**Background**

Crews who bring optical fibre into buildings join hair-thin glass in street cabinets, on ladders and in vans. A poor joint means a second visit. They need a handheld, battery-powered fusion splicer. It lines up two cleaved fibres, welds them, tests the joint and shrinks a protective sleeve over it. We expect to sell 3,000 a year at a middle price, so cost matters, but not ahead of joint quality.

**Goals**

- Joint loss of 0.1 dB or less in single-mode fibre with a 10.4 µm mode field.
- A pull of at least 1.5 N on every joint before it is sleeved.
- Sleeve shrunk within 40 s.
- 100 welded and sleeved joints per charge, at one joint every 90 s.
- Both side views of the joint on a screen of at least 3 in.
- Battery changed without tools, and charged within 10 h, in or out of the splicer.
- Parts worn by welding changed in the field with one small key.

**Constraints**

- At most 150 mm wide, 250 mm long and 125 mm high when closed, and 1.5 kg with battery.
- Glass of 125 µm, cleaved 10 to 16 mm from a 250 µm coating, or 16 mm from a 900 µm one. It also takes 2 and 3 mm round cords and 2 x 3 mm drop cable.
- Sleeves 40 and 60 mm long, 3 mm across.
- Charging from a 19 V adapter with a 5.5 x 2.1 mm barrel plug; data through USB-A.
- Works outdoors in a 10 m/s wind.
- Survives a 0.75 m drop onto a hard floor, on any side.
- Fingers can't touch anything at welding voltage or sleeve-shrinking temperature.

The designer's answer:

**Under a micron, in the wind**

The loss target sets the whole machine. Two fibres offset by d lose about 4.34 (d/w)² dB, where w is half the mode field, 5.2 µm. For 0.1 dB, d may be only 0.8 µm. The cheapest layout is one fixed V-groove for both fibres. A 2 µm offset from dirt in it would cost 0.64 dB, so it loses. I need two grooves that move, and two views to steer them by.

Each ceramic groove sits on its own aluminium stand. A slide would add friction and play to a travel of under half a millimetre, so each stand hangs on a 0.3 mm spring leaf with 4 mm free. The leaf's bending line lies 15 mm beside the fibre and 15 mm below it, so the groove moves at 45 degrees. The other stand is the same one turned half round, and the two directions cross at right angles.

A geared stepper turns a cam with 0.2 mm throw, 19 mm below the leaf. The fibre is 21.2 mm from the leaf, so it moves 0.2 x 21.2 / 19 = 0.22 mm each way. If the motor makes 20 steps a turn, its 1:300 gear gives 6,000, and the largest step at the fibre is about 0.23 µm. Following the cam stresses the leaf by 193,000 x 0.15 x 0.0105 / 4 = 76 MPa, which is low for spring steel. A ball bearing on the cam keeps it from rubbing on the stand.

Two microscopes look up from below, each 45 degrees from upright. Lamps in the cover shine through the fibre into them. Fine threads focus the barrels in the base.

An electric arc welds the glass. Two 2 mm tungsten electrodes lie in one V, milled in a single pass, with 1.5 mm between their points. A collar on each fits between two faces of the deck plate and sets the gap, so a new electrode needs no adjusting. Two M2 socket screws free each one.

The wind cover carries two sprung feet that press the glass down with 0.12 N. In a 90 degree groove, at a friction of 0.3, that drags with 0.09 N. With the longest cleave 9.4 mm of glass is free at the weld, and it buckles at 4π² x 0.86 / 9.4² = 0.38 N. It can therefore be pushed without bowing. Foam lips close round the fibres where they leave.

**One spring for feeding and testing**

The weld needs the ends pushed together, and the brief wants each joint pulled. I use one mechanism for both. Each coating clamp rides on a miniature rail and is fed by an M3 screw over 3 mm. A coil spring loads the nut one way and takes up its play. After the weld one nut backs off, and its spring pulls the joint. The spring's rate is 0.19 N/mm, and it is compressed by 10.8 mm at mid stroke. That gives 2.1 N, and 1.8 N at the weak end. Less the foot's drag, 1.7 N reaches the joint, before the rail's own friction.

The clamp's V serves both coatings. A 250 µm coating holds the glass 0.06 mm above its seat, so the foot presses it home. A 900 µm one sits 0.47 mm high. Over the long cleave that pushes back with only 12 x 0.86 x 0.47 / 9.4³ = 0.006 N. A short cleave would push far harder, so the 16 mm rule for thick coatings matters. A channel behind the pad takes cords and drop cable. Under a flat lid a 3 mm cord would fill the whole height, and the foam pad over it couldn't give. Both pads therefore lie in a slot across the lid, 1.5 mm deep, and the cord presses the 3 mm foam to half.

**Heater, cells and the 150 mm width**

The heater is 100 mm wide and the wind cover about 105 mm. Side by side they break the width limit, so the heater goes behind the splice point and the screen in front. The cover hinges at its front edge. Hinged at the rear, it would open over a heater that may still be hot. The price is that the open cover leans over the screen while fibres are loaded.

The sleeve lies in a 0.5 mm aluminium trough on a 22 W ceramic strip. Trough, strip and sleeve hold about 3 J/K, so 180 K takes 3 x 180 / 22 = 25 s before losses. Straight from an empty pack's 9 V, a 12 V strip would get only 12.4 W and take 44 s. This one draws its 22 W at 9 V, and the main board pulses it when the pack is fuller. Only the arc module needs a steady 12 V, which a buck-boost converter on the main board makes from the pack's 9 to 12.6 V. The trough hangs under a 5.4 mm slot. A 12 mm fingertip sinks 0.6 mm into that slot, and the nearest hot metal is 2.5 mm down. Reed switches stop the arc and the heater when their lids are open.

One joint takes 22 W x 40 s for the sleeve, 12 W x 2 s for the arc, 3 W x 90 s for electronics and about 50 J for motors: 1,220 J, or 0.34 Wh. Two 18650 cells hold 25 Wh, enough for 74 joints. Three hold 11.1 V x 3.4 Ah = 37.7 Wh, enough for 111. They lie side by side in a pack that slides in under the screen.

The charger and socket are in the pack, so a spare charges on its own. Lifting a sprung catch frees it, and an ejector pushes it out 12 mm to be gripped.

**Making and building it**

At 3,000 a year the housing halves, covers and battery case are injection moulded, in flame-retardant PC-ABS, PC or ABS. Shell walls are 2.4 mm with 1.2 degrees of draft. The heater body and pressing feet are glass-filled PPS for the heat. The deck plate and electrode caps are flame-retardant PBT. Bumpers and the wind cover's cap are moulded EPDM.

The base and feed stages are die-cast aluminium, and only the faces that carry or guide something are milled. The base's seats for rails, leaves and deck plate are cut in one set-up, because they place the fibre. Groove stands are milled, cams and barrels turned, the window and spring leaves laser cut. I buy motors, rails, bearings, cameras, lenses, grooves, electrodes, arc module, display and cells.

The alignment unit is built on its base: rails, drives, stands, microscopes, deck plate, stages. The grooves are bonded next, with the cams at home, on a master pin lying in both clamp Vs. This takes out the stack of errors below them. Clamp lids and electrodes follow, and the unit is screwed up into the upper shell, which already holds screen and heater. The wind cover, with its cap glued on, is pinned on, the leads are plugged with the top held 60 mm above the lower shell, and the shells are closed. Feet and bumpers follow, and the welded pack slides in.

**Check against the brief**

- Loss of 0.1 dB: the steps are fine enough, 0.23 µm against 0.8 µm. How finely the cameras measure an offset has to be worked out; to be tested.
- Pull of 1.5 N: about 1.7 N at the weak end of the stroke. Rail friction and clamp grip are to be tested. Tilted far to one side, the upper stage's weight, over 20 g, can use up the 0.2 N to spare, so the spring must be stiffer.
- Sleeve in 40 s: 25 s before losses, down to an empty pack's 9 V; to be tested, also with a low battery.
- 100 joints: 111 by calculation, or 106 with 50 J a joint for a 1 W heater fan. Converter losses and the lid latch must still be added; to be tested. The pace of one every 90 s is missed while the sleeve has to cool in still air, as the sum under touch shows.
- Screen: met, 3.5 in against 3 in, with both views.
- Battery: the tool-free change is met, and so is charging in or out, as the socket is in the pack's outer face. Charging at 0.5 A should take about 8 h; to be tested.
- Worn electrodes: met, with one 1.5 mm key.
- Size: met, about 131 x 219 x 120 mm over bumpers and the wind cover's cap, within 150 x 250 x 125 mm.
- Mass: met, 1.17 kg by estimate, without latch and fan, of 1.5 kg allowed.
- Middle price: not shown; parts, tools and assembly have to be costed.
- Fibres, cords and sleeves: met, except that shutting the clamp lid on a 3 mm cord, against foam pressed to half, is to be tested. At a 10 mm cleave the coating clears the groove block by 2.1 mm, and the trough is 62 mm long and 5 mm wide inside. The cords' channel is 3.2 mm wide.
- Adapter and USB-A: met, with a 5.5 x 2.1 mm socket for 24 V and a USB-A port on the main board.
- Wind: to be tested.
- Drop: to be tested. The bumpers stand up to 7.5 mm beyond the walls. A fall on its back would land on the bare wind cover, so that carries a rubber cap, which stands 8 mm high. It covers the flat top only, because the slope in front of it clears the screen by under 2 mm when the cover is open. The height limit leaves 5 mm more, should drop tests ask for a thicker cap. A fall tilted to the rear or side can still land on the heater lid or the wind cover's edge, which have nothing soft on them. This is the weakest point. Whether both can take that blow, or need rubber edges too, must be settled before release.
- Touch: missed. The switches and the slot keep fingers from the machine's own parts, but a fresh sleeve can be lifted out hot. A latch that needs power to open must hold the lid shut until the sleeve has cooled; the sleeve cools later than the strip, so tests must set the thermistor reading that frees it. Falling from 200 to 60 °C in the 50 s left of each 90 takes 3 x 140 / 50 = 8.4 W, more than still air draws off, so the heater needs a fan and vents, to be tested. Where latch and fan fit, and how air reaches the trough without letting a finger in, has still to be worked out.

The battery catch also needs a life test. Raising its hook 1.8 mm strains the 1.7 mm arm by about 1.5 x 1.7 x 1.8 / 16.3² = 1.7 %, high for daily use. Lifted to its stop, about 2.5 mm, it reaches 2.4 %. The arm must become longer or thinner, or be moulded in acetal, before that test.

Still missing from the model that follows, and both needed before its release:
- heater lid latch
- heater fan and vents

design.py (build123d, millimetres) builds the pieces and their assembly, and ends with product, the parts list, where each made piece names the folder of its shop programs. Its other words: bodies: what moves as one, the first standing still; joins: how the copies of a body hold; joints: a tree, each at 0 in the pose drawn; after: joints that move first; holds_by: the pair that keeps a setting, or hand, or load; stops: copies that meet at the end of a range; couples: gears, screws, belts and cables; followers: pushed along until they touch; springs: their two ends; cables: drawn only; order: each copy with the way it comes from, and how far; show: about six seconds of the product at work; comes_out: pulls right out; flexes: a piece that bends as the hinge; limbs: a latch, tab or flap that bends as part of its piece; yearly: how many are made in a year; spec: the ratings, loads, sizes and flows of such a product; tools: tool points with their payload. Part 1 of 3:

FILE: design.py
"""Handheld optical fibre fusion splicer."""
import math
from functools import cache

from build123d import *


# Housing
WALL, DRAFT, PLAY = 2.4, 1.2, 0.2
HALF_W, HALF_L, CORNER_R = 58, 102.5, 12
WAIST = [(HALF_W, -62), (55.5, -47), (55.5, 0), (HALF_W, 58)]
PLAN_Z, DECK_Z, BOTTOM_Z, EDGE_R, BEVEL = 44, 83.5, 11, 3, 2.5
SEAM = [(-120, 32), (-96, 32), (-70, 47), (-62, 47), (-47.5, 41), (-46, 34), (-20, 34), (-17.5, 42), (0, 45), (20, 43.5), (40, 45.5), (62, 52), (120, 52)]
LIP_H, LIP_SPAN = 2, (-60, 44)
POSTS = [(sx * (HALF_W - CORNER_R), sy * (HALF_L - CORNER_R), z) for sy, z in ((-1, 56), (1, 68)) for sx in (1, -1)]
BOSS_D, PILOT_D, CLEAR_D = 6.2, 2.35, 3.2  # for 2.9 mm tapping screws
SMALL_BOSS_D, SMALL_PILOT_D, SMALL_CLEAR_D = 4.8, 1.8, 2.4  # for 2.2 mm tapping screws
FILLED = 0.1  # a pilot hole is so much wider in glass-filled PPS
FOOT_X, FOOT_Y, FOOT_R, FOOT_H, POST_D, SOLE = 44.5, 89, 16, 17, 24, 4
FOOT_RIM = [(-40, BOTTOM_Z), (3, BOTTOM_Z), (5, FOOT_H), (40, FOOT_H)]  # out along the diagonal, and up
DRIVER_D, DRIVER_OUT = 6.4, (HALF_W - CORNER_R - FOOT_X) * math.sqrt(2)  # the case's screws are reached through the soles
SCOOP_X, SCOOP_ANGLE = 45.5, 52
SCOOP = [(8, 10), (25, 0), (66, 0), (112, 10)]  # up the panel, out of the shoulder
DIMPLES, DIMPLE_L, DIMPLE_R, DIMPLE_DEPTH, DIMPLE_SKEW = (45.5, 57.5), 15.5, 4, 1, 30
GRIP, GRIPS, GRIP_Y, GRIP_PITCH = [(-4, 10), (3, 10), (2.6, 19), (1.4, 19)], 4, -48, 15.5
THUMB = [(23, 46.5), (12.5, 61)]
USB_Y, USB_Z, USB_W, USB_H, TETHER_Y, TETHER_D = -34.5, 45.5, 16.4, 8.6, -23.3, 2.4  # for a USB-A plug
FLAP_Y, FLAP_Z, FLAP_W, FLAP_H, FLAP_T = -32.5, 44, 23, 15, 1.5
WELL_W, WELL_L, WELL_R = 95, 42.6, 6

# Panel: u across, w up the slope from its front edge
SLOPE = 7.5
PANEL = Plane((0, -98, 70.7), x_dir=(1, 0, 0)).rotated((SLOPE, 0, 0))
PANEL_W, PANEL_L, PANE = 81, 93, 2
TRAY_DEPTH, TRAY_DRAFT, TRAY_FLOOR = 5.2, 9, 1.8
TRAY_W, KEYS_L, KEYS_AT = 75.6, 22, 13.4
DISPLAY, DISPLAY_AT, VIEW = (76.9, 63.9, 3.2), 61, (71, 54)  # a 3.5 in display lies under the window's ledge
DISPLAY_BACK = PANEL.offset(-PANE - TRAY_FLOOR - DISPLAY[2])
BAR_X, BAR_W, BAR_T = 42.5, 8, 2.2  # the bar that holds the display
ROUND_KEYS = [(-34, 18.7, 3.2), (-34, 7.6, 3.2), (-2, 13.3, 4.7), (9, 18.7, 3.7), (19.4, 18.7, 3.7), (29.8, 18.7, 3.7), (7, 7.3, 3.5), (15.7, 7.3, 3.5)]
ARROW_KEYS, ARROW_R = [(-13.4, 13.3, 0), (-20, 18, 90), (-26.6, 13.3, 180), (-20, 8.6, 270)], 4.2
SET_KEY, SET_SIZE = (28, 7.6), (13, 7.5)  # the keys' domes are flat, with rounded edges
KEYS = [key[:2] for key in (*ROUND_KEYS, *ARROW_KEYS, SET_KEY)]
BOARD_T, SWITCH_H, KEY_GAP = 1.6, 1.9, 0.3

# Wind cover
HINGE_Y, HINGE_Z, KNUCKLE_R, PIN_D, PIN_L, CAP_L = 0.5, 88, 4, 3, 68, 4
KNUCKLES = (7, 20.5, 31)  # where cover and shell take turns along the pin
COVER_WALL, COVER_OPEN = 2, 136
COVER_SIDE = [(5.2, 60), (6.2, 93), (14, 102.5), (28, 108.5), (56, 108.5), (64.5, 97), (65.5, 60)]
COVER_END = [(54.4, 60), (51.5, 100), (35, 108.5)]
COVER_FACETS = [[(51.8, 6, 91), (51.5, 29, 100), (35, 24, 107.5)], [(52.7, 58.5, DECK_Z), (34, 65, DECK_Z), (51.5, 56.5, 100)]]
SPINE_SIDE = [(4.2, 60), (5.2, 98), (12.5, 107), (28, 112), (60, 112), (61.5, 60)]
SPINE_END = [(46, 60), (18.5, 112)]
SPINE_DIP, DIP_Y, DIP_SLOPE = [(9, 0), (24, 4)], 54.5, 25
SPINE_STEP = [(13.5, 10.5), (17, 17), (15, 26)]
STRAP = [(HINGE_Y, HINGE_Z - KNUCKLE_R), (6, HINGE_Z - KNUCKLE_R), (7, 100), (HINGE_Y - 1, HINGE_Z + 3)]
COVER_CAP, COVER_CAP_Y, COVER_CAP_SEAT = (33, 22, 8), 41.5, 0.4  # its height is what stands above the cover
FIBRE_Y, FIBRE_Z = 40, 92.5
RIDGE, RIDGE_X = [(10.5, DECK_Z - 1), (4.5, FIBRE_Z - 0.5)], 51.4
SEAL, SEAL_SEAT = (5.5, 3, 3, 0.5), 2.7  # two foam lips press on each other, and close round a fibre or a 3 mm cord

# Alignment unit, about the splice point, as its right half lies
BASE_W, BASE_L, BASE_TOP, BASE_T, SEAT_Z, SEAT_STOCK, SEAT_X = 96, 60, -18, 3, -15, 0.5, 7.2
BASE_SCREWS = [(sx * 43, sy * 26) for sx in (1, -1) for sy in (1, -1)]
DECK_SCREWS = [(sx * 21.4, sy * 14.5) for sx in (1, -1) for sy in (1, -1)]
DECK_TOP, DECK_T, DECK_SEAT, DECK_FOOT, V_STOCK = DECK_Z - FIBRE_Z, 2, 1.5, -17.5, 0.4
STAGE_X, STAGE_L, STAGE_W, STAGE_TOP, STROKE = 30.5, 24, 22, 0.05, 3
RAIL_L, RAIL_W, RAIL_H, RAIL_PITCH, SHOULDER = 26, 7, 4.8, 15, 1  # miniature rail, size 7; rail and carriage lie against milled shoulders
CARRIAGE, CARRIAGE_H, CARRIAGE_HOLES = (22.5, 17), 8, (8, 12)
ARM, ARM_END, ARM_DRAFT, LEAD, NUT_POCKET = (6.5, 8.6), -38, 1, 0.5, (3, 6)
FEED_Y, ALIGN_Y, MOTOR_Z, MOTOR_D, MOTOR_L, MOTOR_EARS, SHAFT_D = 13.5, 14.5, -34, 15, 20, 10, 3
WEB_X, WEB_T, WEB_HALF, WEB_END, FLANGE, BEND_R, SPIGOT_HOLE = 17, 2, 28, -42, (-7, 20, 43), 1, 4.2
MOTOR_YS = (-FEED_Y, ALIGN_Y)
STAND_X, STAND_W, GROOVE_H, TOE_Y, TOE_Z = 12, 9, 10, -9.5, -18
GLASS_V, GROOVE_SIDE = 0.1, [(2.5, 0), (2.5, -3), (7, -GROOVE_H), (12.5, -GROOVE_H), (12.5, -8), (7.9, -8), (7.9, 1.3), (7.1, 1.3), (7.1, 0)]
LEAF_T, LEAF_FREE, LEAF_HOLES, LEAF_CLAMP_T, LEAF_THREAD = 0.3, 4, (4.4, 10.4), 1, 4.6
PIVOT_Y, CAM_THROW, CAM_AT, HUB_D, HUB_L, CAM_STEP = -SEAT_Z, 0.2, 2.5, 9, 4, (6.4, 0.3)
RACE_BORE, RACE_D, RACE_W, RACE_SEAT = 5, 11, 5, 4.98  # ball bearing 685, held by retaining compound
HALL, HOME_MAGNET, HOME_POCKET, HOME_Z, HOME_FEED, HOME_GAP = (5, 2.5, 4, 0.5), (2, 1), (2.1, 1), -23, 3, 1.1
STAND = [(-3.5, -GROOVE_H), (-3.5, TOE_Z), (-13.5, TOE_Z), (-13.5, -23), (3.5, -23), (3.5, -38), (ALIGN_Y - RACE_D / 2, -38), (ALIGN_Y - RACE_D / 2, -22),
         (PIVOT_Y - LEAF_FREE / 2, -22), (PIVOT_Y - LEAF_FREE / 2, SEAT_Z), (3.5, SEAT_Z), (3.5, -GROOVE_H)]
STAND_R, STAND_STOP = 3, 7.7
SPRING_D, SPRING_WIRE, SPRING_L, SPRING_FREE, SPRING_SEAT = 5.4, 0.35, 8.2, 19, 1.2  # at the stages it gives the proof pull, 2.1 N at mid stroke
CLAMP_PIN_D, CLAMP_PIN_FIT, STAGE_COUNTERBORE, FINE = 2, 0.02, 2.7, 0.5
CLAMP_X, CLAMP_Y, CLAMP_Z, CLAMP_W, CLAMP_T, CLAMP_NOSE, CLAMP_OPEN, LUG_W = 21.5, 13, 2.55, 16, 3, -15, 104, 6
BED, BED_W, GUIDE, COATING_V = (12.8, 23), 8, 1.2, 0.18  # a 250 micron coating stands 0.12 proud of its V, and its axis 0.06 above the seated glass
CHANNEL_X, CHANNEL_W, CHANNEL_DEPTH = 23.2, 3.2, 1  # for the jacket of a 2 or 3 mm cord, or a 2 x 3 drop cable
PAD, JACKET_PAD, JACKET_X, PAD_SLOT = (7, 4, 3.5, 1), (6, 4, 3, 1), 26.4, 1.5  # both pads lie in the lid's slot, so that the foam can give under a 3 mm cord
MAGNET_D, MAGNET_H, MAGNET_GAP, CLAMP_MAGNET, CLAMP_MAGNET_Y = 4, 2, 0.3, (6, 3), -10.5
GAP, ELECTRODE_D, COLLAR, BRIDGE_W, BRIDGE_L, BRIDGE_Y, BRIDGE_SCREWS = 1.5, 2, 2, 20, 9, 12, 14
PLATE_Z, PLATE_T, PLATE_ROOT, PLATE_TIP = 0.8, 0.3, 5.2, 2  # the electrode lifts this leaf by 0.2
ARCH_Z, CAP_H, CAP_FLOOR, TAG, LEAD_NOTCH = -3.2, 3, 2, (-7.5, 7), (-10, 20.3)
KEEPERS, REED_MAGNET, LAMP_SLOT = [(41, -15.5), (-41, 15.5)], (41, 15.5), (-14, 13)
REED, REED_SIZE = (REED_MAGNET[0] - 2.5, REED_MAGNET[1]), (8, 2.6, 2.6, 0.5)  # its magnet stands over one reed, not over the contact
NOSE, NECK, THROAT, BARREL_END, SENSOR = 14, 21, 36.5, 58, 64  # down the optical axes
BARREL_DS, BARREL_BORES, LENS_SEAT, MOUNT_L = (8, 10, 12), (6.1, 5, 6), 3.1, 8
PRESSER_X, PRESSER_DROP, SHOE_D, SHOE_H, STEM_D, STEM_TOP, CLIP_Z, CLIP_GROOVE = 4.6, 0.8, 4, 3, 2.5, 15.2, 13.6, (1.9, 0.55)
PRESSER_SPRING, TIP_T = (3.3, 0.2, 6.8), 1  # outside, wire, free length: 0.12 N on the glass
CARRIER_Z, CARRIER_T, CARRIER_X, SLEEVE_Z, LAMP = 9.5, 2, 13.3, 7.5, 16.3

# Sleeve heater, about the middle of its underside
HEATER_Y, HEATER_W, HEATER_L, HEATER_H, HEATER_WALL, END_SLOT = 83, 100, 22, 13.5, 2, 8.6
TROUGH_L, TROUGH_Z, TROUGH_W, TROUGH_DEPTH, TROUGH_T = 62, 10.5, 6, 2.1, 0.5  # for 40 and 60 mm splice sleeves
TROUGH_BRIM, TROUGH_EAR, ELEMENT = 4.8, (6, 8.4), (60, 4, 1.2, 0.5)
GUARD_SLOT, SLEEVE_AXIS = 5.4, 11  # the trough hangs under this slot, out of a finger's reach
TROUGH_SCREWS, HEATER_SCREWS, HEATER_X, HEATER_MAGNET_Y = [(24, 5.8), (-24, 5.8)], [(39, 2), (-39, 2)], 43.5, -6.3
LID_REED, LID_REED_MAGNET = (43.2, 7.2), (45.7, 7)
LID_Y, LID_Z, LID_PIN_D, LID_PLAY, LID_WALL, LID_OPEN, LID_ENDS = 14.5, 5, 2, 0.3, 1.8, 98, (35.5, 52.2)
LID_MIDDLE = [(-10.6, 8), (-10.3, 16), (-4, 17.3), (-1.5, 19.7), (8.5, 20.2), (10.8, 18), (11.2, 8)]
LID_BLOCK = [(-11.3, 8), (-11, 21.6), (-6, 22.3), (4, 21.6), (11.3, 20), (11.7, 8)]
LID_LABEL, LID_LABEL_Y = (62, 6), 3.5
LID_TAB = [(-10, 18.6), (-17, 18.9), (-17, 20.5), (-10, 20.8)]
LID_ARM = [(3, 15), (4, 9.5), (11.3, 6), (11.8, 2.4), (17, 2.4), (17.5, 10), (12.6, 13), (11, 15)]

# Battery, about the middle of its face; y runs back
PACK_W, PACK_H, PACK_L, PACK_Z, PACK_WALL, PACK_DRAFT = 73, 28, 102, 20.3, 2, 0.5
PACK_CORNERS, BEZEL, BEZEL_STEP, DRAWN_OUT, BAY_PLAY, NOTCH_W, LEAD_IN = (7, 2), 4, 2, 34.5, 0.4, 12, 1
JACK, JACK_EARS, TEST_KEY, TEST_KEY_D = (-21, 1.5), 9, (4, 4.3), 8  # 5.5 x 2.1 barrel socket, for a 19 V adapter
GAUGE_LAMPS = [(11 + 4.5 * k, 6) for k in range(5)]
GAUGE_Y, GAUGE_SIZE, GAUGE_AT, GAUGE_SCREWS = 7.5, (39, 19), (12.5, 0.5), [(-3, -5), (26, -5)]
CELLS_Y, CELLS_L, CELL_D, PLUG = 22.5, 67, 18.6, (14, 7)  # three 18650 cells
CUSHION, CUSHION_ROOM, SPIGOT_L, WIRE_HOLE, GATE_FLAT = (55, 18, 2, 8.5), 1.5, 2.5, (30.2, 7.8), 0.6
BAY_END = PACK_L + 2 - HALF_L
BAY_HALF, BAY_TOP = PACK_W / 2 + 3, PACK_Z + PACK_H / 2 + BAY_PLAY + PACK_WALL
CATCH_W, CATCH_T, CATCH_Z, CATCH_ROOT, CATCH_SEAT, CATCH_BITE, CATCH_ROOM = 10, 1.7, BAY_TOP + 0.5, -82, 41.5, 1.8, 3.15
CATCH_HOOK, CATCH_EARS, CATCH_LIFT, CATCH_SCREWS = BEZEL - HALF_L - 0.3, 15, 9, [(4, -76.2), (-4, -76.2)]
UNDERCUT, RISER, EAR_Z, TRACK_RAMP = 15, 2.9, CATCH_Z - 2, (33, 37)
EJECT_X, EJECT_Z, EJECT_STROKE, EJECT_SPARE, EJECT_ROOM, EJECT_STEM, EJECT_HEAD = 17, 18.6, 12, 0.5, 10, 3, (8, 2)
EJECT_SPRING, EJECT_L, EJECT_SEAT = (8, 0.7, 30), 24, BAY_END + 12  # outside, wire, free length: 14 N with the pack home

# Electronics
MAIN_SIZE, MAIN_Y, MAIN_Z, MAIN_HOLES, USB_MOUTH = (103, 57), -44.5, 40.4, (92, 47), 52.7
MAIN_PLUGS = {"battery": (-46, 12.7), "arc": (-46.5, 0.5), "heater": (-46.5, -11.9), "keys": (-12.5, -24), "display": (2, -24), "lamps": (-34, 24), "cover": (-35, -24), "lid": (-21, -24),
              "front camera": (20, -24), "rear camera": (34, -24), "left feed": (-20, 24), "left align": (-6, 24), "right align": (8, 24), "right feed": (22, 24),
              "right feed home": (47, -4), "left feed home": (47, -13), "right cam home": (41, -4), "left cam home": (41, -13)}
GAUGE_WIRES, WIRE_PITCH = {"socket": (-17, 4.4), "cells": (12.6, 0.7)}, 4.2
ARC_SIZE, ARC_Z, ARC_EARS = (48, 26, 16), 22, 29

# Bumpers: v runs across the corner, toward the housing's side; their grooves all open along the diagonal
RIB_GAP, RIB_DEPTH, RIB_HALF, STUD = 2.8, 2, 2.2, (6, 3.6)
FRONT_BULK = [(0, 15, 30, 14.5), (1.2, 16, 32, 15.5), (14, 16, 32, 15.5), (30, 17.5, 42, 16), (45, 19.5, 64, 14), (68.5, 19.8, 64, 13), (71, 18, 62, 12)]  # z, reach, size, radius
FRONT_SHIELD = [(-19, -3), (19, -3), (19, 24), (21, 31), (26, 41), (26.5, 53), (23, 61), (12, 74), (-11, 75), (-19, 63), (-22, 52), (-20, 41), (-19, 35)]
FRONT_RIBS = [(14.5, 11, 0), (21, 13, 1), (27.5, 14, 2), (34, 13, 2), (44.5, 16, 5), (52, 19, 6), (59.5, 17, 5)]  # z, v and rise of its end
FRONT_TEETH = [(19, 33), (22, 40), (24, 47)]
REAR_BULK = [(25, 16, 70, 15), (28, 18.5, 70, 15), (44, 21, 70, 14), (62, 20.5, 70, 13), (79, 19, 70, 12.5), (82, 16.5, 68, 12)]
REAR_SHIELD = [(15, 23), (22, 34), (26.5, 50), (28.5, 68), (27, 75), (19, 85)]
REAR_RIBS = [(31 + 6.3 * k, end, rise) for k, (end, rise) in enumerate([(22, 2), (25, 2.5), (26, 1.5), (27, 0), (27.5, -1.5), (28, -3), (28.5, -4.5), (27.5, -5)])]
REAR_FLARE = 1.4  # its outline widens outward, so that the rim stands nearly square to the walls

MIN = (Align.CENTER, Align.CENTER, Align.MIN)
MAX = (Align.CENTER, Align.CENTER, Align.MAX)
SIDES = (1, -1)
CORNERS = [(sx, sy) for sy in (-1, 1) for sx in SIDES]
ALONG_X, ALONG_Y, OVER = Rot(0, 90, 0), Rot(-90, 0, 0), Rot(180, 0, 0)
HALVES = [Rot(0, 0, 0), Rot(0, 0, 180)]


def tan(degrees):
    return math.tan(math.radians(degrees))


def both_sides(half):
    """The corners of an outline that is symmetric about its second axis."""
    return [*half, *((-u, v) for u, v in reversed(half))]


def prism(plane, corners, reach=130, inset=0.0, radius=0.0):
    """A polygon drawn out to both sides of its plane."""
    with BuildPart() as part:
        with BuildSketch(plane) as outline:
            Polygon(*corners, align=None)
            if radius:
                fillet(outline.vertices(), radius)
            if inset:
                offset(amount=-inset, kind=Kind.INTERSECTION)
        extrude(amount=reach, both=True)
    return part.part


def block(x, y, z, width, length, height, draft=1.0, radius=0.0):
    """A drafted block that rises from its foot at z, or hangs from it."""
    with BuildPart() as part:
        with BuildSketch(Plane((x, y, z))):
            RectangleRounded(width, length, radius) if radius else Rectangle(width, length)
        extrude(amount=height, taper=draft)
    return part.part


def peg(d, height, draft=1.0):
    """A drafted post or cored hole, d across at its tip, which is the origin; its root lies at z = height."""
    return Solid.make_cone(d / 2, d / 2 + abs(height) * tan(draft), abs(height), Plane(origin=(0, 0, 0), z_dir=(0, 0, height)))


def pilot(d, depth):
    """A cored hole for a tapping screw, from its mouth at the origin to z = depth."""
    return Pos(0, 0, depth) * peg(d - abs(depth) * tan(0.7), -depth, 0.7)


def drilled_pocket(d, depth):
    """A blind hole that ends in the drill's point; its mouth is the origin, and it runs down."""
    return turned((0, 1), (d / 2, 1), (d / 2, -depth), (0, -depth - d / 2 * tan(31)))


def vee(length):
    """The room of a 90 degree groove along x, whose root passes through the origin."""
    return prism(Plane.YZ, [(0, 0), (3, 3), (-3, 3)], length / 2)


def spindle(half_length, radius):
    with BuildPart() as tool:
        with BuildSketch():
            Ellipse(half_length, radius)
            split(bisect_by=Plane.XZ, keep=Keep.BOTTOM)
        revolve(axis=Axis.X)
    return tool.part


def turned(*profile):
    """A round piece from its (radius, z) corners."""
    with BuildPart() as part:
        with BuildSketch(Plane.XZ):
            Polygon(*profile, align=None)
        revolve(axis=Axis.Z)
    return part.part


def creases(body, above):
    """The edges above a height at which two faces meet at an angle."""
    normals = {}
    for face in body.faces():
        for edge in face.edges():
            normals.setdefault(edge, []).append(face.normal_at(edge @ 0.5))
    return [edge for edge, n in normals.items() if edge.center().Z > above and n[0].get_angle(n[-1]) > 3]


# ---------------------------------------------------------------- housing
def plan(z, inset):
    with BuildSketch(Plane.XY.offset(z)) as outline:
        Polygon(*both_sides([(HALF_W, -HALF_L), *WAIST, (HALF_W, HALF_L)]), align=None)
        fillet(outline.vertices().filter_by(lambda v: abs(v.Y) < HALF_L - 1), 20)
        fillet(outline.vertices().filter_by(lambda v: abs(v.Y) > HALF_L - 1), CORNER_R)
        offset(amount=-inset)
    return outline.sketch


def under_seam(rise=0.0):
    return prism(Plane.YZ, [(-120, -40), (120, -40), *((y, z + rise) for y, z in reversed(SEAM))])


def lip_zone(grow):
    return under_seam(LIP_H + grow) & Pos(0, sum(LIP_SPAN) / 2) * Box(200, LIP_SPAN[1] - LIP_SPAN[0] + 2 * grow, 200, mode=Mode.PRIVATE)


def shoulder():
    """Lies in the right shoulder's facet: x up the panel, z out of the housing."""
    out = PANEL.x_dir * math.sin(math.radians(SCOOP_ANGLE)) + PANEL.z_dir * math.cos(math.radians(SCOOP_ANGLE))
    return Plane(PANEL.from_local_coords((SCOOP_X, 0, 0)), x_dir=PANEL.y_dir, z_dir=out)


def foot_place(sx, sy):
    """A foot's centre; x runs out along the diagonal."""
    return Pos(sx * FOOT_X, sy * FOOT_Y) * Rot(0, 0, math.degrees(math.atan2(sy, sx)))

def corner(sx, sy):
    """Stands on a foot's centre: x across the corner, y up, z out along the diagonal."""
    return Plane((sx * FOOT_X, sy * FOOT_Y, 0), x_dir=(-sy, sx, 0), z_dir=(sx, sy, 0))


@cache
def upper_walls(inset=0.0):
    low = 28
    with BuildPart() as walls:
        extrude(plan(low, inset - (PLAN_Z - low) * tan(DRAFT)), amount=DECK_Z, taper=DRAFT)
    return walls.part


@cache
def upper_hull(inset=0.0):
    facet = shoulder()
    knee = PANEL.origin.Y + (DECK_Z - PANEL.origin.Z) / tan(SLOPE)
    scoop = prism(Plane(facet.origin, x_dir=facet.x_dir, z_dir=-facet.y_dir), [*SCOOP, (SCOOP[-1][0], 40), (SCOOP[0][0], 40)], 30, -inset, 8)
    with BuildPart() as hull:
        add(upper_walls(inset))
        add(prism(Plane.YZ, [(-130, 0), (130, 0), (130, DECK_Z), (knee, DECK_Z), (-130, DECK_Z - (knee + 130) * tan(SLOPE))], 70, inset, 20), mode=Mode.INTERSECT)
        if not inset:
            fillet(creases(hull.part, PLAN_Z), EDGE_R)
        add([scoop, scoop.mirror(Plane.YZ)], mode=Mode.SUBTRACT)
        if not inset:
            fillet(creases(hull.part, PLAN_Z), EDGE_R - 0.5)
    return hull.part

@cache
def lower_hull(inset=0.0):
    high = 58
    with BuildPart() as hull:
        extrude(plan(high, inset - (high - PLAN_Z) * tan(DRAFT)), amount=BOTTOM_Z + inset - high, taper=DRAFT)
        chamfer(hull.edges().group_by(Axis.Z)[0], BEVEL - 0.6 * inset)
        if not inset:
            with Locations([foot_place(*signs) * Pos(0, 0, SOLE) for signs in CORNERS]):
                add(peg(POST_D, 14, DRAFT))
    return hull.part


def pack_body(front, back, grow, draft=PACK_DRAFT):
    """The battery's tapering outline between two depths behind its face."""
    grow -= (front - BEZEL) * tan(draft)
    with BuildPart() as body:
        with BuildSketch(Plane.XZ.offset(-front)) as outline:
            Rectangle(PACK_W + 2 * grow, PACK_H + 2 * grow)
            for row, radius in zip((0, -1), PACK_CORNERS):
                fillet(outline.vertices().group_by(Axis.Y)[row], max(radius + grow, 1.2))
        extrude(amount=front - back, taper=draft)
    return body.part


def bay(lead=10):
    return Pos(0, -HALF_L, PACK_Z) * pack_body(-lead, BAY_END + HALF_L, BAY_PLAY)


def tray(at, width, length, depth, grow=0.0):
    """A pocket under the window, or with grow the walls round it; its rear wall leans enough to leave the mould."""
    steep, shallow = (2 * (depth * tan(draft) + PLAY + grow) for draft in (TRAY_DRAFT, 1))
    return PANEL * (block(0, at, -PANE, width + 5 + steep, length + steep, -depth - grow, TRAY_DRAFT) & block(0, at + 2, -PANE, width + shallow, length + 4 + shallow, -depth - grow))


def key_tray(grow=0.0):
    return tray(KEYS_AT, TRAY_W, KEYS_L, TRAY_DEPTH, grow)


def window_ledge():
    return PANEL * block(0, PANEL_L / 2, -PANE, PANEL_W + 5.4, PANEL_L + 5.4, -TRAY_FLOOR, TRAY_DRAFT, 2)


def display_seat():
    """The rim round the display, and two bosses for its bar."""
    width, length, depth = DISPLAY
    rim = PANEL * block(0, DISPLAY_AT - 0.7, -PANE - TRAY_FLOOR, width + 5, length + 6.4, -depth, TRAY_DRAFT)
    play = 2 * (PLAY + depth * tan(TRAY_DRAFT))
    bosses = [(place * Pos(0, 0, -1) * peg(SMALL_BOSS_D, 6.5)).split(DISPLAY_BACK) for place in bar_places()]
    return rim + bosses - DISPLAY_BACK * block(0, DISPLAY_AT, 0, width + play, length + play, depth, TRAY_DRAFT)


def bar_places():
    return [Pos(DISPLAY_BACK.from_local_coords((s * BAR_X, DISPLAY_AT, 0))) for s in SIDES]


def thumb_recess():
    """Deepest at its top, it runs out down the front wall."""
    (_, low), (_, high) = THUMB
    floor = Plane((0, -HALF_L, low), x_dir=(1, 0, 0), z_dir=(0, -1, 1.7 / (high - low)))
    with BuildPart() as recess:
        with BuildSketch(floor):
            Polygon(*both_sides([(u, z - low) for u, z in THUMB]), align=None)
        extrude(amount=2.2, taper=-35)
    return recess.part


def usb_holes(reach):
    with BuildPart() as holes:
        with BuildSketch(Plane.YZ.offset(WAIST[1][0] - WALL - 0.4)):
            with Locations((USB_Y, USB_Z)):
                RectangleRounded(USB_W, USB_H, 1)
            with Locations((TETHER_Y, USB_Z)):
                Circle(TETHER_D / 2)
        extrude(amount=reach)
    return holes.part


def pin_bore(length, d=PIN_D + PLAY):
    return Pos(0, HINGE_Y, HINGE_Z) * ALONG_X * Cylinder(d / 2, length, mode=Mode.PRIVATE)


def ridge_outline(grow=0.0):
    return [(FIBRE_Y + y, z) for y, z in both_sides([(y + grow, z + grow) for y, z in RIDGE])]


def make_upper_shell():
    inner, outer, end = KNUCKLES
    with BuildPart() as shell:
        add(upper_hull())
        add(block(0, HINGE_Y - 2, DECK_Z - 1.2, 2 * end, 8, 2.4, 20))
        add(pin_bore(2 * end + 10, 2 * (KNUCKLE_R + PLAY)), mode=Mode.SUBTRACT)
        for s in SIDES:
            seat = prism(Plane.YZ, [(HINGE_Y + u, z) for u, z in both_sides([(KNUCKLE_R + 0.1, DECK_Z - 1), (KNUCKLE_R, HINGE_Z)])], end)
            add((seat + pin_bore(2 * end, 2 * KNUCKLE_R)) & block(s * (inner + outer) / 2, HINGE_Y, DECK_Z - 1, outer - inner + 0.1, 20, 12, 0.6))
            add(prism(Plane.YZ, ridge_outline(), 60) & block(s * RIDGE_X, FIBRE_Y, DECK_Z - 1, 2.8, 30, 12, 1.5))
            add(block(s * RIDGE_X, FIBRE_Y, FIBRE_Z, 6, SEAL[0] + 0.4, -SEAL_SEAT, 3), mode=Mode.SUBTRACT)
        add([upper_hull(WALL), under_seam(), upper_walls(WALL / 2 - 0.1) & lip_zone(PLAY)], mode=Mode.SUBTRACT)
        add([window_ledge(), key_tray(TRAY_FLOOR), display_seat()])
        add([key_tray(), tray(DISPLAY_AT, *VIEW, TRAY_FLOOR), *(place * Pos(0, 0, -1) * pilot(SMALL_PILOT_D, 5.9) for place in bar_places())], mode=Mode.SUBTRACT)
        add(PANEL * block(0, PANEL_L / 2, 0.2, PANEL_W + 1.3, PANEL_L + 1.3, -PANE - 0.2, TRAY_DRAFT, 2), mode=Mode.SUBTRACT)
        with Locations(PANEL.from_local_coords((0, KEYS_AT, -PANE - TRAY_DEPTH))):
            Box(22, 11, 8, mode=Mode.SUBTRACT)  # for the keys' cable
        for w in DIMPLES:
            dimple = shoulder() * Pos(w, -7.5, DIMPLE_R - DIMPLE_DEPTH) * Rot(0, 0, -DIMPLE_SKEW) * spindle(DIMPLE_L, DIMPLE_R)
            add([dimple, dimple.mirror(Plane.YZ)], mode=Mode.SUBTRACT)
        add([thumb_recess(), usb_holes(5), bay(), pin_bore(2 * end)], mode=Mode.SUBTRACT)
        with Locations((0, -HALF_L, CATCH_Z + CATCH_T + CATCH_ROOM)):  # the battery's catch lifts in this notch
            Box(CATCH_W + 1, 8, 12, align=MAX, mode=Mode.SUBTRACT)
        with BuildSketch(Plane.XY.offset(DECK_Z)):
            with Locations((0, FIBRE_Y)):
                RectangleRounded(WELL_W, WELL_L, WELL_R)
            with Locations(LAMP_SLOT):
                SlotOverall(7, 3)  # for the lamps' leads
            with Locations((0, HEATER_Y)):
                SlotOverall(14, 6)  # for the heater's leads
                with Locations(HEATER_SCREWS):
                    Circle(CLEAR_D / 2)
        extrude(amount=-WALL, mode=Mode.SUBTRACT)
        for place, height in [*((p, 14.5) for p in POSTS), *(((x, FIBRE_Y + y, FIBRE_Z + BASE_TOP), 7.5) for x, y in BASE_SCREWS)]:
            with Locations(place):
                add(peg(BOSS_D, height))
                add(pilot(PILOT_D, height - 0.5), mode=Mode.SUBTRACT)
    return shell.part


def seam_z(sy):
    return SEAM[0 if sy < 0 else -1][1]


def stud(sy):
    """A bumper's barbed tongue, which lies in a notch of the seam."""
    half, height = STUD[0] / 2, STUD[1]
    outline = both_sides([(half, 15), (half, 11), (half + 0.7, 11), (half - 0.4, 9)])
    return foot_place(1, sy) * Rot(0, 0, -90) * prism(Plane.XY.offset(seam_z(sy) - height / 2), outline, height / 2)


def stud_notch(sx, sy):
    return foot_place(sx, sy) * block(13, 0, seam_z(sy) + 0.5, 7, STUD[0] + 0.5, -STUD[1] - 0.55, 3)


def plug_window(y, z):
    return Pos(0, y, z) * Box(PLUG[0], 7, PLUG[1], mode=Mode.PRIVATE)


def tunnel():
    """The outside of the battery's bay; its belly hangs under the floor."""
    front, back, level = WALL - HALF_L - 0.4, BAY_END + WALL + 0.2, BOTTOM_Z + 1
    size = (0, (front + back) / 2, level, 2 * BAY_HALF, back - front)
    with BuildPart() as part:
        add(block(*size, SOLE - level))
        fillet(part.edges().filter_by(Axis.Y).group_by(Axis.Z)[0], 6)
        add(block(*size, BAY_TOP - level))
    return part.part


def ejector_place(y):
    """On the ejector's axis; z points to the front."""
    return Pos(EJECT_X, y, EJECT_Z) * Rot(90, 0, 0)


def ejector_room():
    """The pocket for the ejector's spring, and the bore for its stem."""
    depth = EJECT_SEAT - BAY_END
    return ejector_place(BAY_END) * block(0, 0, 0, EJECT_ROOM, EJECT_ROOM, -depth, 0.7, 1) + ejector_bore()


def ejector_bore():
    return ejector_place(EJECT_SEAT + WALL) * peg(EJECT_STEM + PLAY, EJECT_SEAT + WALL - BAY_END, 0.5)


def scallop(grow=0.0):
    return Pos(WAIST[1][0] + 11.2, 35, BOTTOM_Z + 1) * Rot(0, 0, 87.5) * spindle(70 + 4 * grow, 12 + grow)


def make_lower_shell():
    side, backing = WAIST[1][0], scallop(1.6) & lower_hull(WALL - 0.4)
    with BuildPart() as shell:
        add(lower_hull() & under_seam())
        add((upper_walls(WALL / 2 + 0.05) & lip_zone(0)) - under_seam(-1))
        add([lower_hull(WALL), *(foot_place(*signs) * Pos(0, 0, BOTTOM_Z) * peg(POST_D - 2 * WALL, -BOTTOM_Z) for signs in CORNERS)], mode=Mode.SUBTRACT)
        add([tunnel(), *(block(math.copysign(BAY_HALF + 1, x), y, BOTTOM_Z + 1, 5, 2.4, BAY_TOP - BOTTOM_Z - 2) for x, y, _ in POSTS[:2])])
        add([backing, backing.mirror(Plane.YZ), block(EJECT_X, (BAY_END + EJECT_SEAT + WALL + 0.3) / 2, BOTTOM_Z + 1, EJECT_ROOM + 4.4, EJECT_SEAT + WALL - BAY_END - 0.1, EJECT_Z + 7 - BOTTOM_Z - 1)])
        guide = ejector_place(BAY_END + EJECT_SPARE) * peg(5.8, BAY_END + EJECT_SPARE - EJECT_SEAT) - ejector_bore()
        add([bay(), plug_window(BAY_END, PACK_Z), ejector_room() - guide], mode=Mode.SUBTRACT)
        with Locations((0, -HALF_L, BAY_TOP)):
            Box(CATCH_EARS + 1, 10, 6, mode=Mode.SUBTRACT)
        for x, y, z in POSTS:
            with Locations((x, y, z)):
                add(peg(BOSS_D + 3.4, BOTTOM_Z + 1 - z))
                Hole(CLEAR_D / 2, WALL)
            add(Pos(x, y, z - WALL) * peg(BOSS_D, -z), mode=Mode.SUBTRACT)
        with Locations((0, MAIN_Y, MAIN_Z)), GridLocations(*MAIN_HOLES, 2, 2):
            add(peg(BOSS_D, BOTTOM_Z + 1 - MAIN_Z))
            add([pilot(PILOT_D, -10), Pos(0, 0, -11.5) * peg(3, -20)], mode=Mode.SUBTRACT)
        with Locations([(s * ARC_EARS, FIBRE_Y, ARC_Z) for s in SIDES]):
            add(peg(BOSS_D, BOTTOM_Z + 1 - ARC_Z))
            add(pilot(PILOT_D, -9), mode=Mode.SUBTRACT)
        with Locations([(x, y, CATCH_SEAT) for x, y in CATCH_SCREWS]):
            add(peg(SMALL_BOSS_D, BAY_TOP - 0.5 - CATCH_SEAT))
            add(pilot(SMALL_PILOT_D, -5.5), mode=Mode.SUBTRACT)
        add([stud_notch(*signs) for signs in CORNERS], mode=Mode.SUBTRACT)
        notch = block(side + 1.4, 0, BOTTOM_Z, 6.6, 20, 10, 3) & prism(Plane.YZ, GRIP, 70)
        grips = [Pos(0, GRIP_Y + GRIP_PITCH * k) * notch for k in range(GRIPS)]
        add([cut for tool in (scallop(), *grips) for cut in (tool, tool.mirror(Plane.YZ))], mode=Mode.SUBTRACT)
    return shell.part


def bulk(rows, sy, inset=0.0):
    """A bumper's outer form round a right-hand corner."""
    with BuildPart() as form:
        for z, reach, size, radius in rows:
            with BuildSketch(Plane((FOOT_X + reach - size / 2, sy * (FOOT_Y + reach - size / 2), z))):
                RectangleRounded(size - 2 * inset, size - 2 * inset, radius - inset)
        loft(ruled=True)
    return form.part


def bumper(sy, rows, shield, ribs, teeth=()):
    with BuildPart() as grooves:
        with BuildSketch(corner(1, sy)):
            for z, end, rise in ribs:
                for s in SIDES:
                    way = [(s * RIB_HALF, z), (s * 9, z), (s * (end + 1.5 * (s > 0 > sy)), z + rise)]
                    Polygon(*[*((v, h - RIB_GAP / 2) for v, h in way), *((v, h + RIB_GAP / 2) for v, h in way[::-1])][::s], align=None)
            for place in teeth:
                with Locations(place):
                    Rectangle(9, RIB_GAP, rotation=-35)
        extrude(amount=30, both=sy > 0)
        add(bulk(rows, sy, RIB_DEPTH), mode=Mode.SUBTRACT)
    with BuildPart() as part:
        add(bulk(rows, sy))
        add(shield, mode=Mode.INTERSECT)
        add([grooves.part, upper_walls(), lower_hull()], mode=Mode.SUBTRACT)
        add(stud(sy))
    return part.part


def bay_relief():
    """Where the right front bumper makes way for the battery."""
    side, top = BAY_HALF + PLAY, PACK_Z + PACK_H / 2 + 1
    return prism(Plane.XZ.offset(FOOT_Y), [(0, SOLE - 3.5), (side, SOLE), (side, top), (0, top + 3.5)], 60)


def driver_way():
    """The slot in a front bumper's sole, about its foot."""
    return Pos(DRIVER_OUT + DRIVER_D / 2, 0, SOLE / 2) * ALONG_X * peg(DRIVER_D + 1.2, -30, 5)


@cache
def make_front_bumper_right():
    with BuildPart() as part:
        add(bumper(-1, FRONT_BULK, prism(corner(1, -1), FRONT_SHIELD, 40, radius=3), FRONT_RIBS, FRONT_TEETH))
        with BuildSketch(corner(1, -1)):  # open toward the housing, so that it slips on
            with Locations((0, SOLE)):
                Rectangle(POST_D + 0.6, 20, align=(Align.CENTER, Align.MIN))
        extrude(amount=-30, mode=Mode.SUBTRACT)
        add([bay_relief(), foot_place(1, -1) * driver_way()], mode=Mode.SUBTRACT)
    return Part([foot_place(1, -1).inverse() * part.solid()])


def make_front_bumper_left():
    return make_front_bumper_right().mirror(Plane.XZ)


def make_rear_bumper():
    with BuildPart() as shield:
        for out, widen in ((-10, 1), (26, REAR_FLARE)):
            with BuildSketch(corner(1, 1).offset(out)) as outline:
                Polygon(*both_sides([(v * widen, z) for v, z in REAR_SHIELD]), align=None)
                fillet(outline.vertices(), 3)
        loft(ruled=True)
    return Part([foot_place(1, 1).inverse() * bumper(1, REAR_BULK, shield.part, REAR_RIBS).solid()])


def over_foot():
    """The shell's corner and all above the rim that wraps it."""
    return prism(Plane.XZ, [*FOOT_RIM, (40, 70), (-40, 70)], 40) + foot_place(1, 1).inverse() * lower_hull()


def make_foot():
    with BuildPart() as foot:
        Cylinder(FOOT_R, FOOT_H, align=MIN)
        fillet(foot.edges().group_by(Axis.Z)[0], 2)
        add(over_foot(), mode=Mode.SUBTRACT)
        with Locations((DRIVER_OUT, 0)):
            Hole(DRIVER_D / 2)
    return foot.part


def make_usb_flap():
    """Lies on z = 0 with its plug below; x runs toward the rear."""
    with BuildPart() as flap:
        with BuildSketch():
            RectangleRounded(FLAP_W, FLAP_H, 2.5)
        extrude(amount=FLAP_T)
        chamfer(flap.edges().group_by(Axis.Z)[-1], 0.5)
        add(block(1.8 - FLAP_W / 2, -1.5, FLAP_T, 2.4, 9, 1.2, 15, 1))  # nail grip
        with BuildSketch():
            with Locations((USB_Y - FLAP_Y, USB_Z - FLAP_Z)):
                RectangleRounded(USB_W, USB_H + 0.6, 1)  # the opening squeezes it
                Rectangle(USB_W - 2.4, USB_H - 2.4, mode=Mode.SUBTRACT)
        extrude(amount=-2)
        with Locations((TETHER_Y - FLAP_Y, USB_Z - FLAP_Z)):  # tether
            add(turned((0, 0), (0, -4.4), (0.8, -4.4), (TETHER_D / 2 + 0.5, -WALL - 0.1), (TETHER_D / 2, -WALL - 0.1), (TETHER_D / 2, 0)))
    return flap.part


# ---------------------------------------------------------------- panel
def key_outlines(grow=0.0):
    with BuildSketch() as keys:
        for u, w, radius in ROUND_KEYS:
            with Locations((u, w)):
                Circle(radius + grow)
        for u, w, angle in ARROW_KEYS:
            with Locations((u, w)):
                arrow = RegularPolygon(ARROW_R + 2 * grow, 3, rotation=angle)
            fillet(arrow.vertices(), 1 + grow)
        with Locations(SET_KEY):
            RectangleRounded(SET_SIZE[0] + 2 * grow, SET_SIZE[1] + 2 * grow, 1.2 + grow)
    return keys.sketch


def make_window():
    with BuildPart() as window:
        with BuildSketch():
            with Locations((0, PANEL_L / 2)):
                RectangleRounded(PANEL_W, PANEL_L, 1.5)
            add(key_outlines(PLAY), mode=Mode.SUBTRACT)
        extrude(amount=PANE)
    return window.part


def make_display_bar():
    """A wedge under the display, so that its screws stand upright"""
    with BuildPart() as bar:
        add(block(0, 0, -BAR_T, 2 * BAR_X + 6, BAR_W, 2 * BAR_T, 1, 1.5))
        split(bisect_by=Plane.XY.rotated((SLOPE, 0, 0)), keep=Keep.BOTTOM)
        with GridLocations(2 * BAR_X, 1, 2, 1):
            Hole(SMALL_CLEAR_D / 2)
    return bar.part


def make_keypad():
    """Stands on the key board; each key's boss stands over its switch."""
    top = TRAY_DEPTH - BOARD_T
    with BuildPart() as pad:
        with Locations((0, KEYS_AT)):
            Box(TRAY_W, KEYS_L, top, align=MIN)
            Box(TRAY_W - 2, KEYS_L - 2, top - 1, align=MIN, mode=Mode.SUBTRACT)
        extrude(Pos(0, 0, top) * key_outlines(), amount=PANE + 1)
        fillet(pad.edges().group_by(Axis.Z)[-1], 0.9)
        with Locations([(u, w, SWITCH_H + KEY_GAP) for u, w in KEYS]):
            Cylinder(1.3, top - SWITCH_H, align=MIN)
    return pad.part


def board(width, length, holes=(), hole_d=CLEAR_D):
    with BuildPart() as laminate:
        with BuildSketch():
            Rectangle(width, length)
            if holes:
                with Locations(holes):
                    Circle(hole_d / 2, mode=Mode.SUBTRACT)
        extrude(amount=BOARD_T)
    return laminate.part


def make_key_board():
    return board(TRAY_W, KEYS_L)


def make_main_board():
    return board(*MAIN_SIZE, [(p.position.X, p.position.Y) for p in GridLocations(*MAIN_HOLES, 2, 2).local_locations])

def make_gauge_board():
    return board(*GAUGE_SIZE, [(x - GAUGE_AT[0], z - GAUGE_AT[1]) for x, z in GAUGE_SCREWS], SMALL_CLEAR_D)


# ---------------------------------------------------------------- wind cover
def facet_plane(points):
    a, b, c = map(Vector, points)
    return Plane(a, z_dir=(b - a).cross(c - a))

@cache
def cover_hull(inset=0.0):
    with BuildPart() as hull:
        add(prism(Plane.YZ, COVER_SIDE, 60, inset, 9))
        add(prism(Plane.XZ, both_sides(COVER_END), 80, inset), mode=Mode.INTERSECT)
        for points in COVER_FACETS:
            split(bisect_by=facet_plane(points).offset(-inset), keep=Keep.BOTTOM)
            split(bisect_by=facet_plane([(-x, y, z) for x, y, z in points[::-1]]).offset(-inset), keep=Keep.BOTTOM)
        split(bisect_by=Plane.XY.offset(DECK_Z - 3 - inset))
        if not inset:
            fillet(creases(hull.part, DECK_Z), 2)
    with BuildPart() as spine:
        add(spine_side(inset))
        add(prism(Plane.XZ, both_sides(SPINE_END), 80, inset), mode=Mode.INTERSECT)
        split(bisect_by=Plane.XY.offset(DECK_Z - 2 - inset))
        if not inset:
            fillet(creases(spine.part, DECK_Z), 0.8)
        add(prism(Plane((0, DIP_Y, SPINE_END[1][1]), x_dir=(1, 0, 0), z_dir=(0, -1, tan(DIP_SLOPE))), both_sides(SPINE_DIP), 12, -inset), mode=Mode.SUBTRACT)
    return hull.part + spine.part


def spine_side(inset):
    with BuildPart() as part:
        with BuildSketch(Plane.YZ) as outline:
            Polygon(*SPINE_SIDE, align=None)
            fillet(outline.vertices().sort_by(Axis.X)[1:4], 14)
            if inset:
                offset(amount=-inset, kind=Kind.INTERSECTION)
        extrude(amount=60, both=True)
    return part.part


def cover_knuckles():
    """The middle and the length of each of the cover's three knuckles."""
    inner, outer, end = KNUCKLES
    return [(0, 2 * (inner - PLAY)), *((s * (outer + PLAY + end) / 2, end - outer - PLAY) for s in SIDES)]


def magnet_pocket(d=MAGNET_D, height=MAGNET_H):
    return Solid.make_cylinder(d / 2 + 0.1, height)


def make_wind_cover():
    (_, (x0, z0), (x1, z1)), top = COVER_END, SPINE_END[1][1]
    slope = Plane((x1, FIBRE_Y, z1), x_dir=(x0 - x1, 0, z0 - z1), z_dir=(z1 - z0, 0, x0 - x1))
    with BuildPart() as grip:
        with BuildSketch(slope.offset(-0.3)):
            Polygon((1.5, -11), (16, -7), (16, 6), (5, 1), align=None)
        extrude(amount=1, taper=35)
        add(block(x0 - 2, FIBRE_Y - 1, z0 - 1, 3.6, 15, 4.4, 6, 1.7))
    hinge = pin_bore(PIN_L, 2 * KNUCKLE_R) + (prism(Plane.YZ, STRAP, 40) & block(0, 0, DECK_Z, 2 * KNUCKLES[2] + 5, 60, 17, 20))
    with BuildPart() as cover:
        add([cover_hull(), grip.part, grip.part.mirror(Plane.YZ)])
        add((spine_side(-0.6) - spine_side(1)) & prism(Plane.XY.offset(top), both_sides(SPINE_STEP), 12))
        for x, length in cover_knuckles():
            add(hinge & block(x, HINGE_Y, DECK_Z, length + 0.1, 30, 20))
        split(bisect_by=Plane.XY.offset(DECK_Z))
        add([cover_hull(COVER_WALL), pin_bore(PIN_L), prism(Plane.YZ, ridge_outline(0.3), 60) - Box(2 * RIDGE_X - 8, 200, 300, mode=Mode.PRIVATE)], mode=Mode.SUBTRACT)
        with Locations([(s * RIDGE_X, FIBRE_Y, FIBRE_Z) for s in SIDES]):
            Box(6, SEAL[0], 2 * SEAL_SEAT, mode=Mode.SUBTRACT)
        add(block(0, COVER_CAP_Y, top + 0.5, *COVER_CAP[:2], -0.5 - COVER_CAP_SEAT, 10, 1), mode=Mode.SUBTRACT)
        with Locations([(s * CARRIER_X, FIBRE_Y, FIBRE_Z + CARRIER_Z + CARRIER_T) for s in SIDES]):
            add(peg(SMALL_BOSS_D, 6.5))
            add(pilot(SMALL_PILOT_D, 6), mode=Mode.SUBTRACT)
        for x, y in (*KEEPERS, REED_MAGNET):
            place = Pos(x, FIBRE_Y + y, DECK_Z + MAGNET_GAP)
            add(place * peg(BOSS_D, 26, 0.6) & cover_hull(COVER_WALL / 2))
            add([place * magnet_pocket(), place * Pos(0, 0, 17) * peg(2.6, -17)], mode=Mode.SUBTRACT)
    return cover.part


def make_cover_cap():
    """It takes a fall on the back; its foot lies in a shallow seat in the cover's flat top."""
    width, length, height = COVER_CAP
    with BuildPart() as cap:
        add(slab(width - 4 * PLAY, length - 4 * PLAY, height + COVER_CAP_SEAT, 4))
        fillet(cap.edges().group_by(Axis.Z)[-1], 2)
    return cap.part


def make_hinge_pin():
    """Both ends are knurled and bite into their caps; the knurl is drawn plain"""
    with BuildPart() as pin:
        Cylinder(PIN_D / 2, PIN_L, align=MIN)
        chamfer(pin.edges().filter_by(GeomType.CIRCLE), 0.3)
    return pin.part


def make_pin_cap():
    with BuildPart() as cap:
        add(turned((0, 0), (0, CAP_L), (KNUCKLE_R - 1.2, CAP_L), (KNUCKLE_R - 0.7, CAP_L - 0.5), (KNUCKLE_R - 0.6, 2.4), (KNUCKLE_R - 0.05, 2.2), (KNUCKLE_R, 0)))
        Cylinder(PIN_D / 2 - 0.04, CAP_L - 1.1, align=MIN, mode=Mode.SUBTRACT)
    return cap.part


def optical_axis(s, distance):
    """A place on the axis that runs down toward +y (s = 1) or -y at 45 degrees; its z points away from the fibre."""
    return Rot(-135 * s, 0, 0) * Pos(0, 0, distance)


def make_presser_carrier(drilled=True):
    with BuildPart() as carrier:
        with BuildSketch(Plane.XY.offset(CARRIER_Z)):
            RectangleRounded(2 * CARRIER_X + 6, 8, 2)
            Rectangle(6.4, 20)
        extrude(amount=CARRIER_T)
        with Locations([optical_axis(s, 1.5 - LAMP) for s in SIDES]):
            Box(6.4, 5.6, 3)
            if drilled:
                Cylinder(1.55, 10, mode=Mode.SUBTRACT)
        with Locations([(s * PRESSER_X, 0, SLEEVE_Z) for s in SIDES]):
            Cylinder(2.4, CLIP_Z - PRESSER_DROP - SLEEVE_Z, align=MIN)
            Hole(STEM_D / 2 + 0.1)
        with Locations([(s * CARRIER_X, 0) for s in SIDES]):
            Hole(SMALL_CLEAR_D / 2)
    return carrier.part


def clip_end(r, z):
    """The outline of a stem from its clip's groove at z to its end."""
    (groove, width), top = CLIP_GROOVE, z + STEM_TOP - CLIP_Z
    return (r, z), (groove / 2, z), (groove / 2, z + width), (r, z + width), (r, top - 0.25), (r - 0.25, top), (0, top)


def make_presser_foot():
    """It carries a lapped ceramic tip, which alone touches the glass."""
    return turned((0, TIP_T), (SHOE_D / 2, TIP_T), (SHOE_D / 2, SHOE_H), (STEM_D / 2, SHOE_H), *clip_end(STEM_D / 2, CLIP_Z))


# ---------------------------------------------------------------- alignment unit
BOSS_AT = -(BASE_TOP - BASE_T / 2) * math.sqrt(2)
LEAF_SCREWS = [[(STAND_X + s * LEAF_HOLES[0] / 2, PIVOT_Y + end * LEAF_HOLES[1] / 2) for s in SIDES] for end in (-1, 1)]  # on the stand, on the base
RAIL_SCREWS = [(STAGE_X + s * RAIL_PITCH / 2, 0) for s in SIDES]


def arm_size(z):
    return [side + 2 * (z - ARM_END) * tan(ARM_DRAFT) for side in ARM]


def base_casting():
    under = BASE_TOP - BASE_T
    with BuildPart() as base:
        with BuildSketch(Plane.XY.offset(under)):
            RectangleRounded(BASE_W, BASE_L, 3)
            with Locations(HALVES):
                with Locations((STAND_X, (PIVOT_Y + LEAF_FREE / 2 - 14.5) / 2)):
                    RectangleRounded(STAND_W + 1, PIVOT_Y + LEAF_FREE / 2 + 14.5, 1, mode=Mode.SUBTRACT)
                with Locations((STAGE_X, -FEED_Y)):  # the slot's ends stop the stage
                    RectangleRounded(arm_size(BASE_TOP)[0] + STROKE, ARM[1] + 2.6, 1, mode=Mode.SUBTRACT)
            with Locations(BASE_SCREWS):
                Circle(CLEAR_D / 2, mode=Mode.SUBTRACT)
        extrude(amount=BASE_T)
        with Locations(HALVES):
            add(block(STAGE_X, 0, BASE_TOP, RAIL_L, RAIL_W + 1, SEAT_Z + SEAT_STOCK - BASE_TOP, 3, 1))
            add(block(STAGE_X, RAIL_W / 2 + 1.1, BASE_TOP, RAIL_L - 3, 3.2, SEAT_Z + SHOULDER - BASE_TOP, 3, 1))
            add(block(STAND_X - 0.5, PIVOT_Y + LEAF_FREE / 2 + 3.5, BASE_TOP, STAND_W + 2.4, 7, SEAT_Z + SEAT_STOCK - BASE_TOP, 3))
        with Locations([(x, y, DECK_FOOT + SEAT_STOCK) for x, y in DECK_SCREWS]):
            add(peg(6.8, BASE_TOP - DECK_FOOT - SEAT_STOCK, 5))
        flanks = prism(Plane.XZ, both_sides([(6.4, under - 8), (6.8, under), (6.8, BASE_TOP), (6.4, BASE_TOP + 8)]), 40)
        add([optical_axis(s, BOSS_AT) * Box(20, 13, 9, mode=Mode.PRIVATE) & flanks for s in SIDES])
    return base.part


def make_base():
    """The seats of rails, flexures and deck plate, and the rails' shoulders, are milled in one set-up."""
    with BuildPart() as base:
        add(base_casting())
        with Locations([optical_axis(s, BOSS_AT) for s in SIDES]):
            Cylinder(5, 18, mode=Mode.SUBTRACT)  # M10 x 0.5
        with Locations(HALVES):
            with Locations((SEAT_X, RAIL_W / 2, SEAT_Z), (SEAT_X, BASE_L / 2, SEAT_Z)):
                Box(BASE_W, 15, SHOULDER, align=(Align.MIN, Align.MAX, Align.MIN), mode=Mode.SUBTRACT)
            with Locations(RAIL_SCREWS):
                Hole(1.7)
            with Locations(LEAF_SCREWS[1]):
                Hole(0.8)
        with Locations([(x, y, DECK_FOOT) for x, y in DECK_SCREWS]):
            Cylinder(4, SEAT_STOCK, align=MIN, mode=Mode.SUBTRACT)
            Hole(1)
    return base.part


def make_motor_bracket():
    under, (near, far, reach) = BASE_TOP - BASE_T, FLANGE
    with BuildPart() as bracket:
        with BuildSketch(Plane.XZ.offset(-near)) as angle:
            Polygon((WEB_X, WEB_END), (WEB_X + WEB_T, WEB_END), (WEB_X + WEB_T, under - WEB_T), (reach, under - WEB_T), (reach, under), (WEB_X, under), align=None)
            fillet(angle.vertices().sort_by_distance((WEB_X + WEB_T, under - WEB_T))[0], BEND_R)
            fillet(angle.vertices().sort_by_distance((WEB_X, under))[0], BEND_R + WEB_T)
        extrude(amount=near - far)
        with BuildSketch(Plane.YZ.offset(WEB_X)):
            with Locations((0, MOTOR_Z)):
                RectangleRounded(2 * WEB_HALF, 2 * (MOTOR_Z - WEB_END), 2)
        extrude(amount=WEB_T)
        with Locations([Pos(WEB_X, y, MOTOR_Z) * ALONG_X for y in MOTOR_YS]):
            Hole(SPIGOT_HOLE / 2, WEB_T)
            with GridLocations(1, 2 * MOTOR_EARS, 1, 2):
                Hole(1, WEB_T)
        with Locations([(x, y, under) for x, y in RAIL_SCREWS]):
            Hole(1.7, WEB_T)
    return bracket.part


def make_groove_stand():
    with BuildPart() as stand:
        with BuildSketch(Plane.YZ.offset(STAND_X)) as outline:
            Polygon(*STAND, align=None)
            fillet([outline.vertices().sort_by_distance(STAND[k])[0] for k in (1, 4, 7, 10)], STAND_R)
        extrude(amount=STAND_W / 2, both=True)
        with Locations([(x, y, SEAT_Z) for x, y in LEAF_SCREWS[0]]):
            Hole(0.8, LEAF_THREAD)
            add(drilled_pocket(1.25, LEAF_THREAD + 0.8), mode=Mode.SUBTRACT)
        with Locations((STAND_X, TOE_Y, TOE_Z)):
            add(drilled_pocket(SPRING_D + 0.2, SPRING_SEAT), mode=Mode.SUBTRACT)
    return stand.part
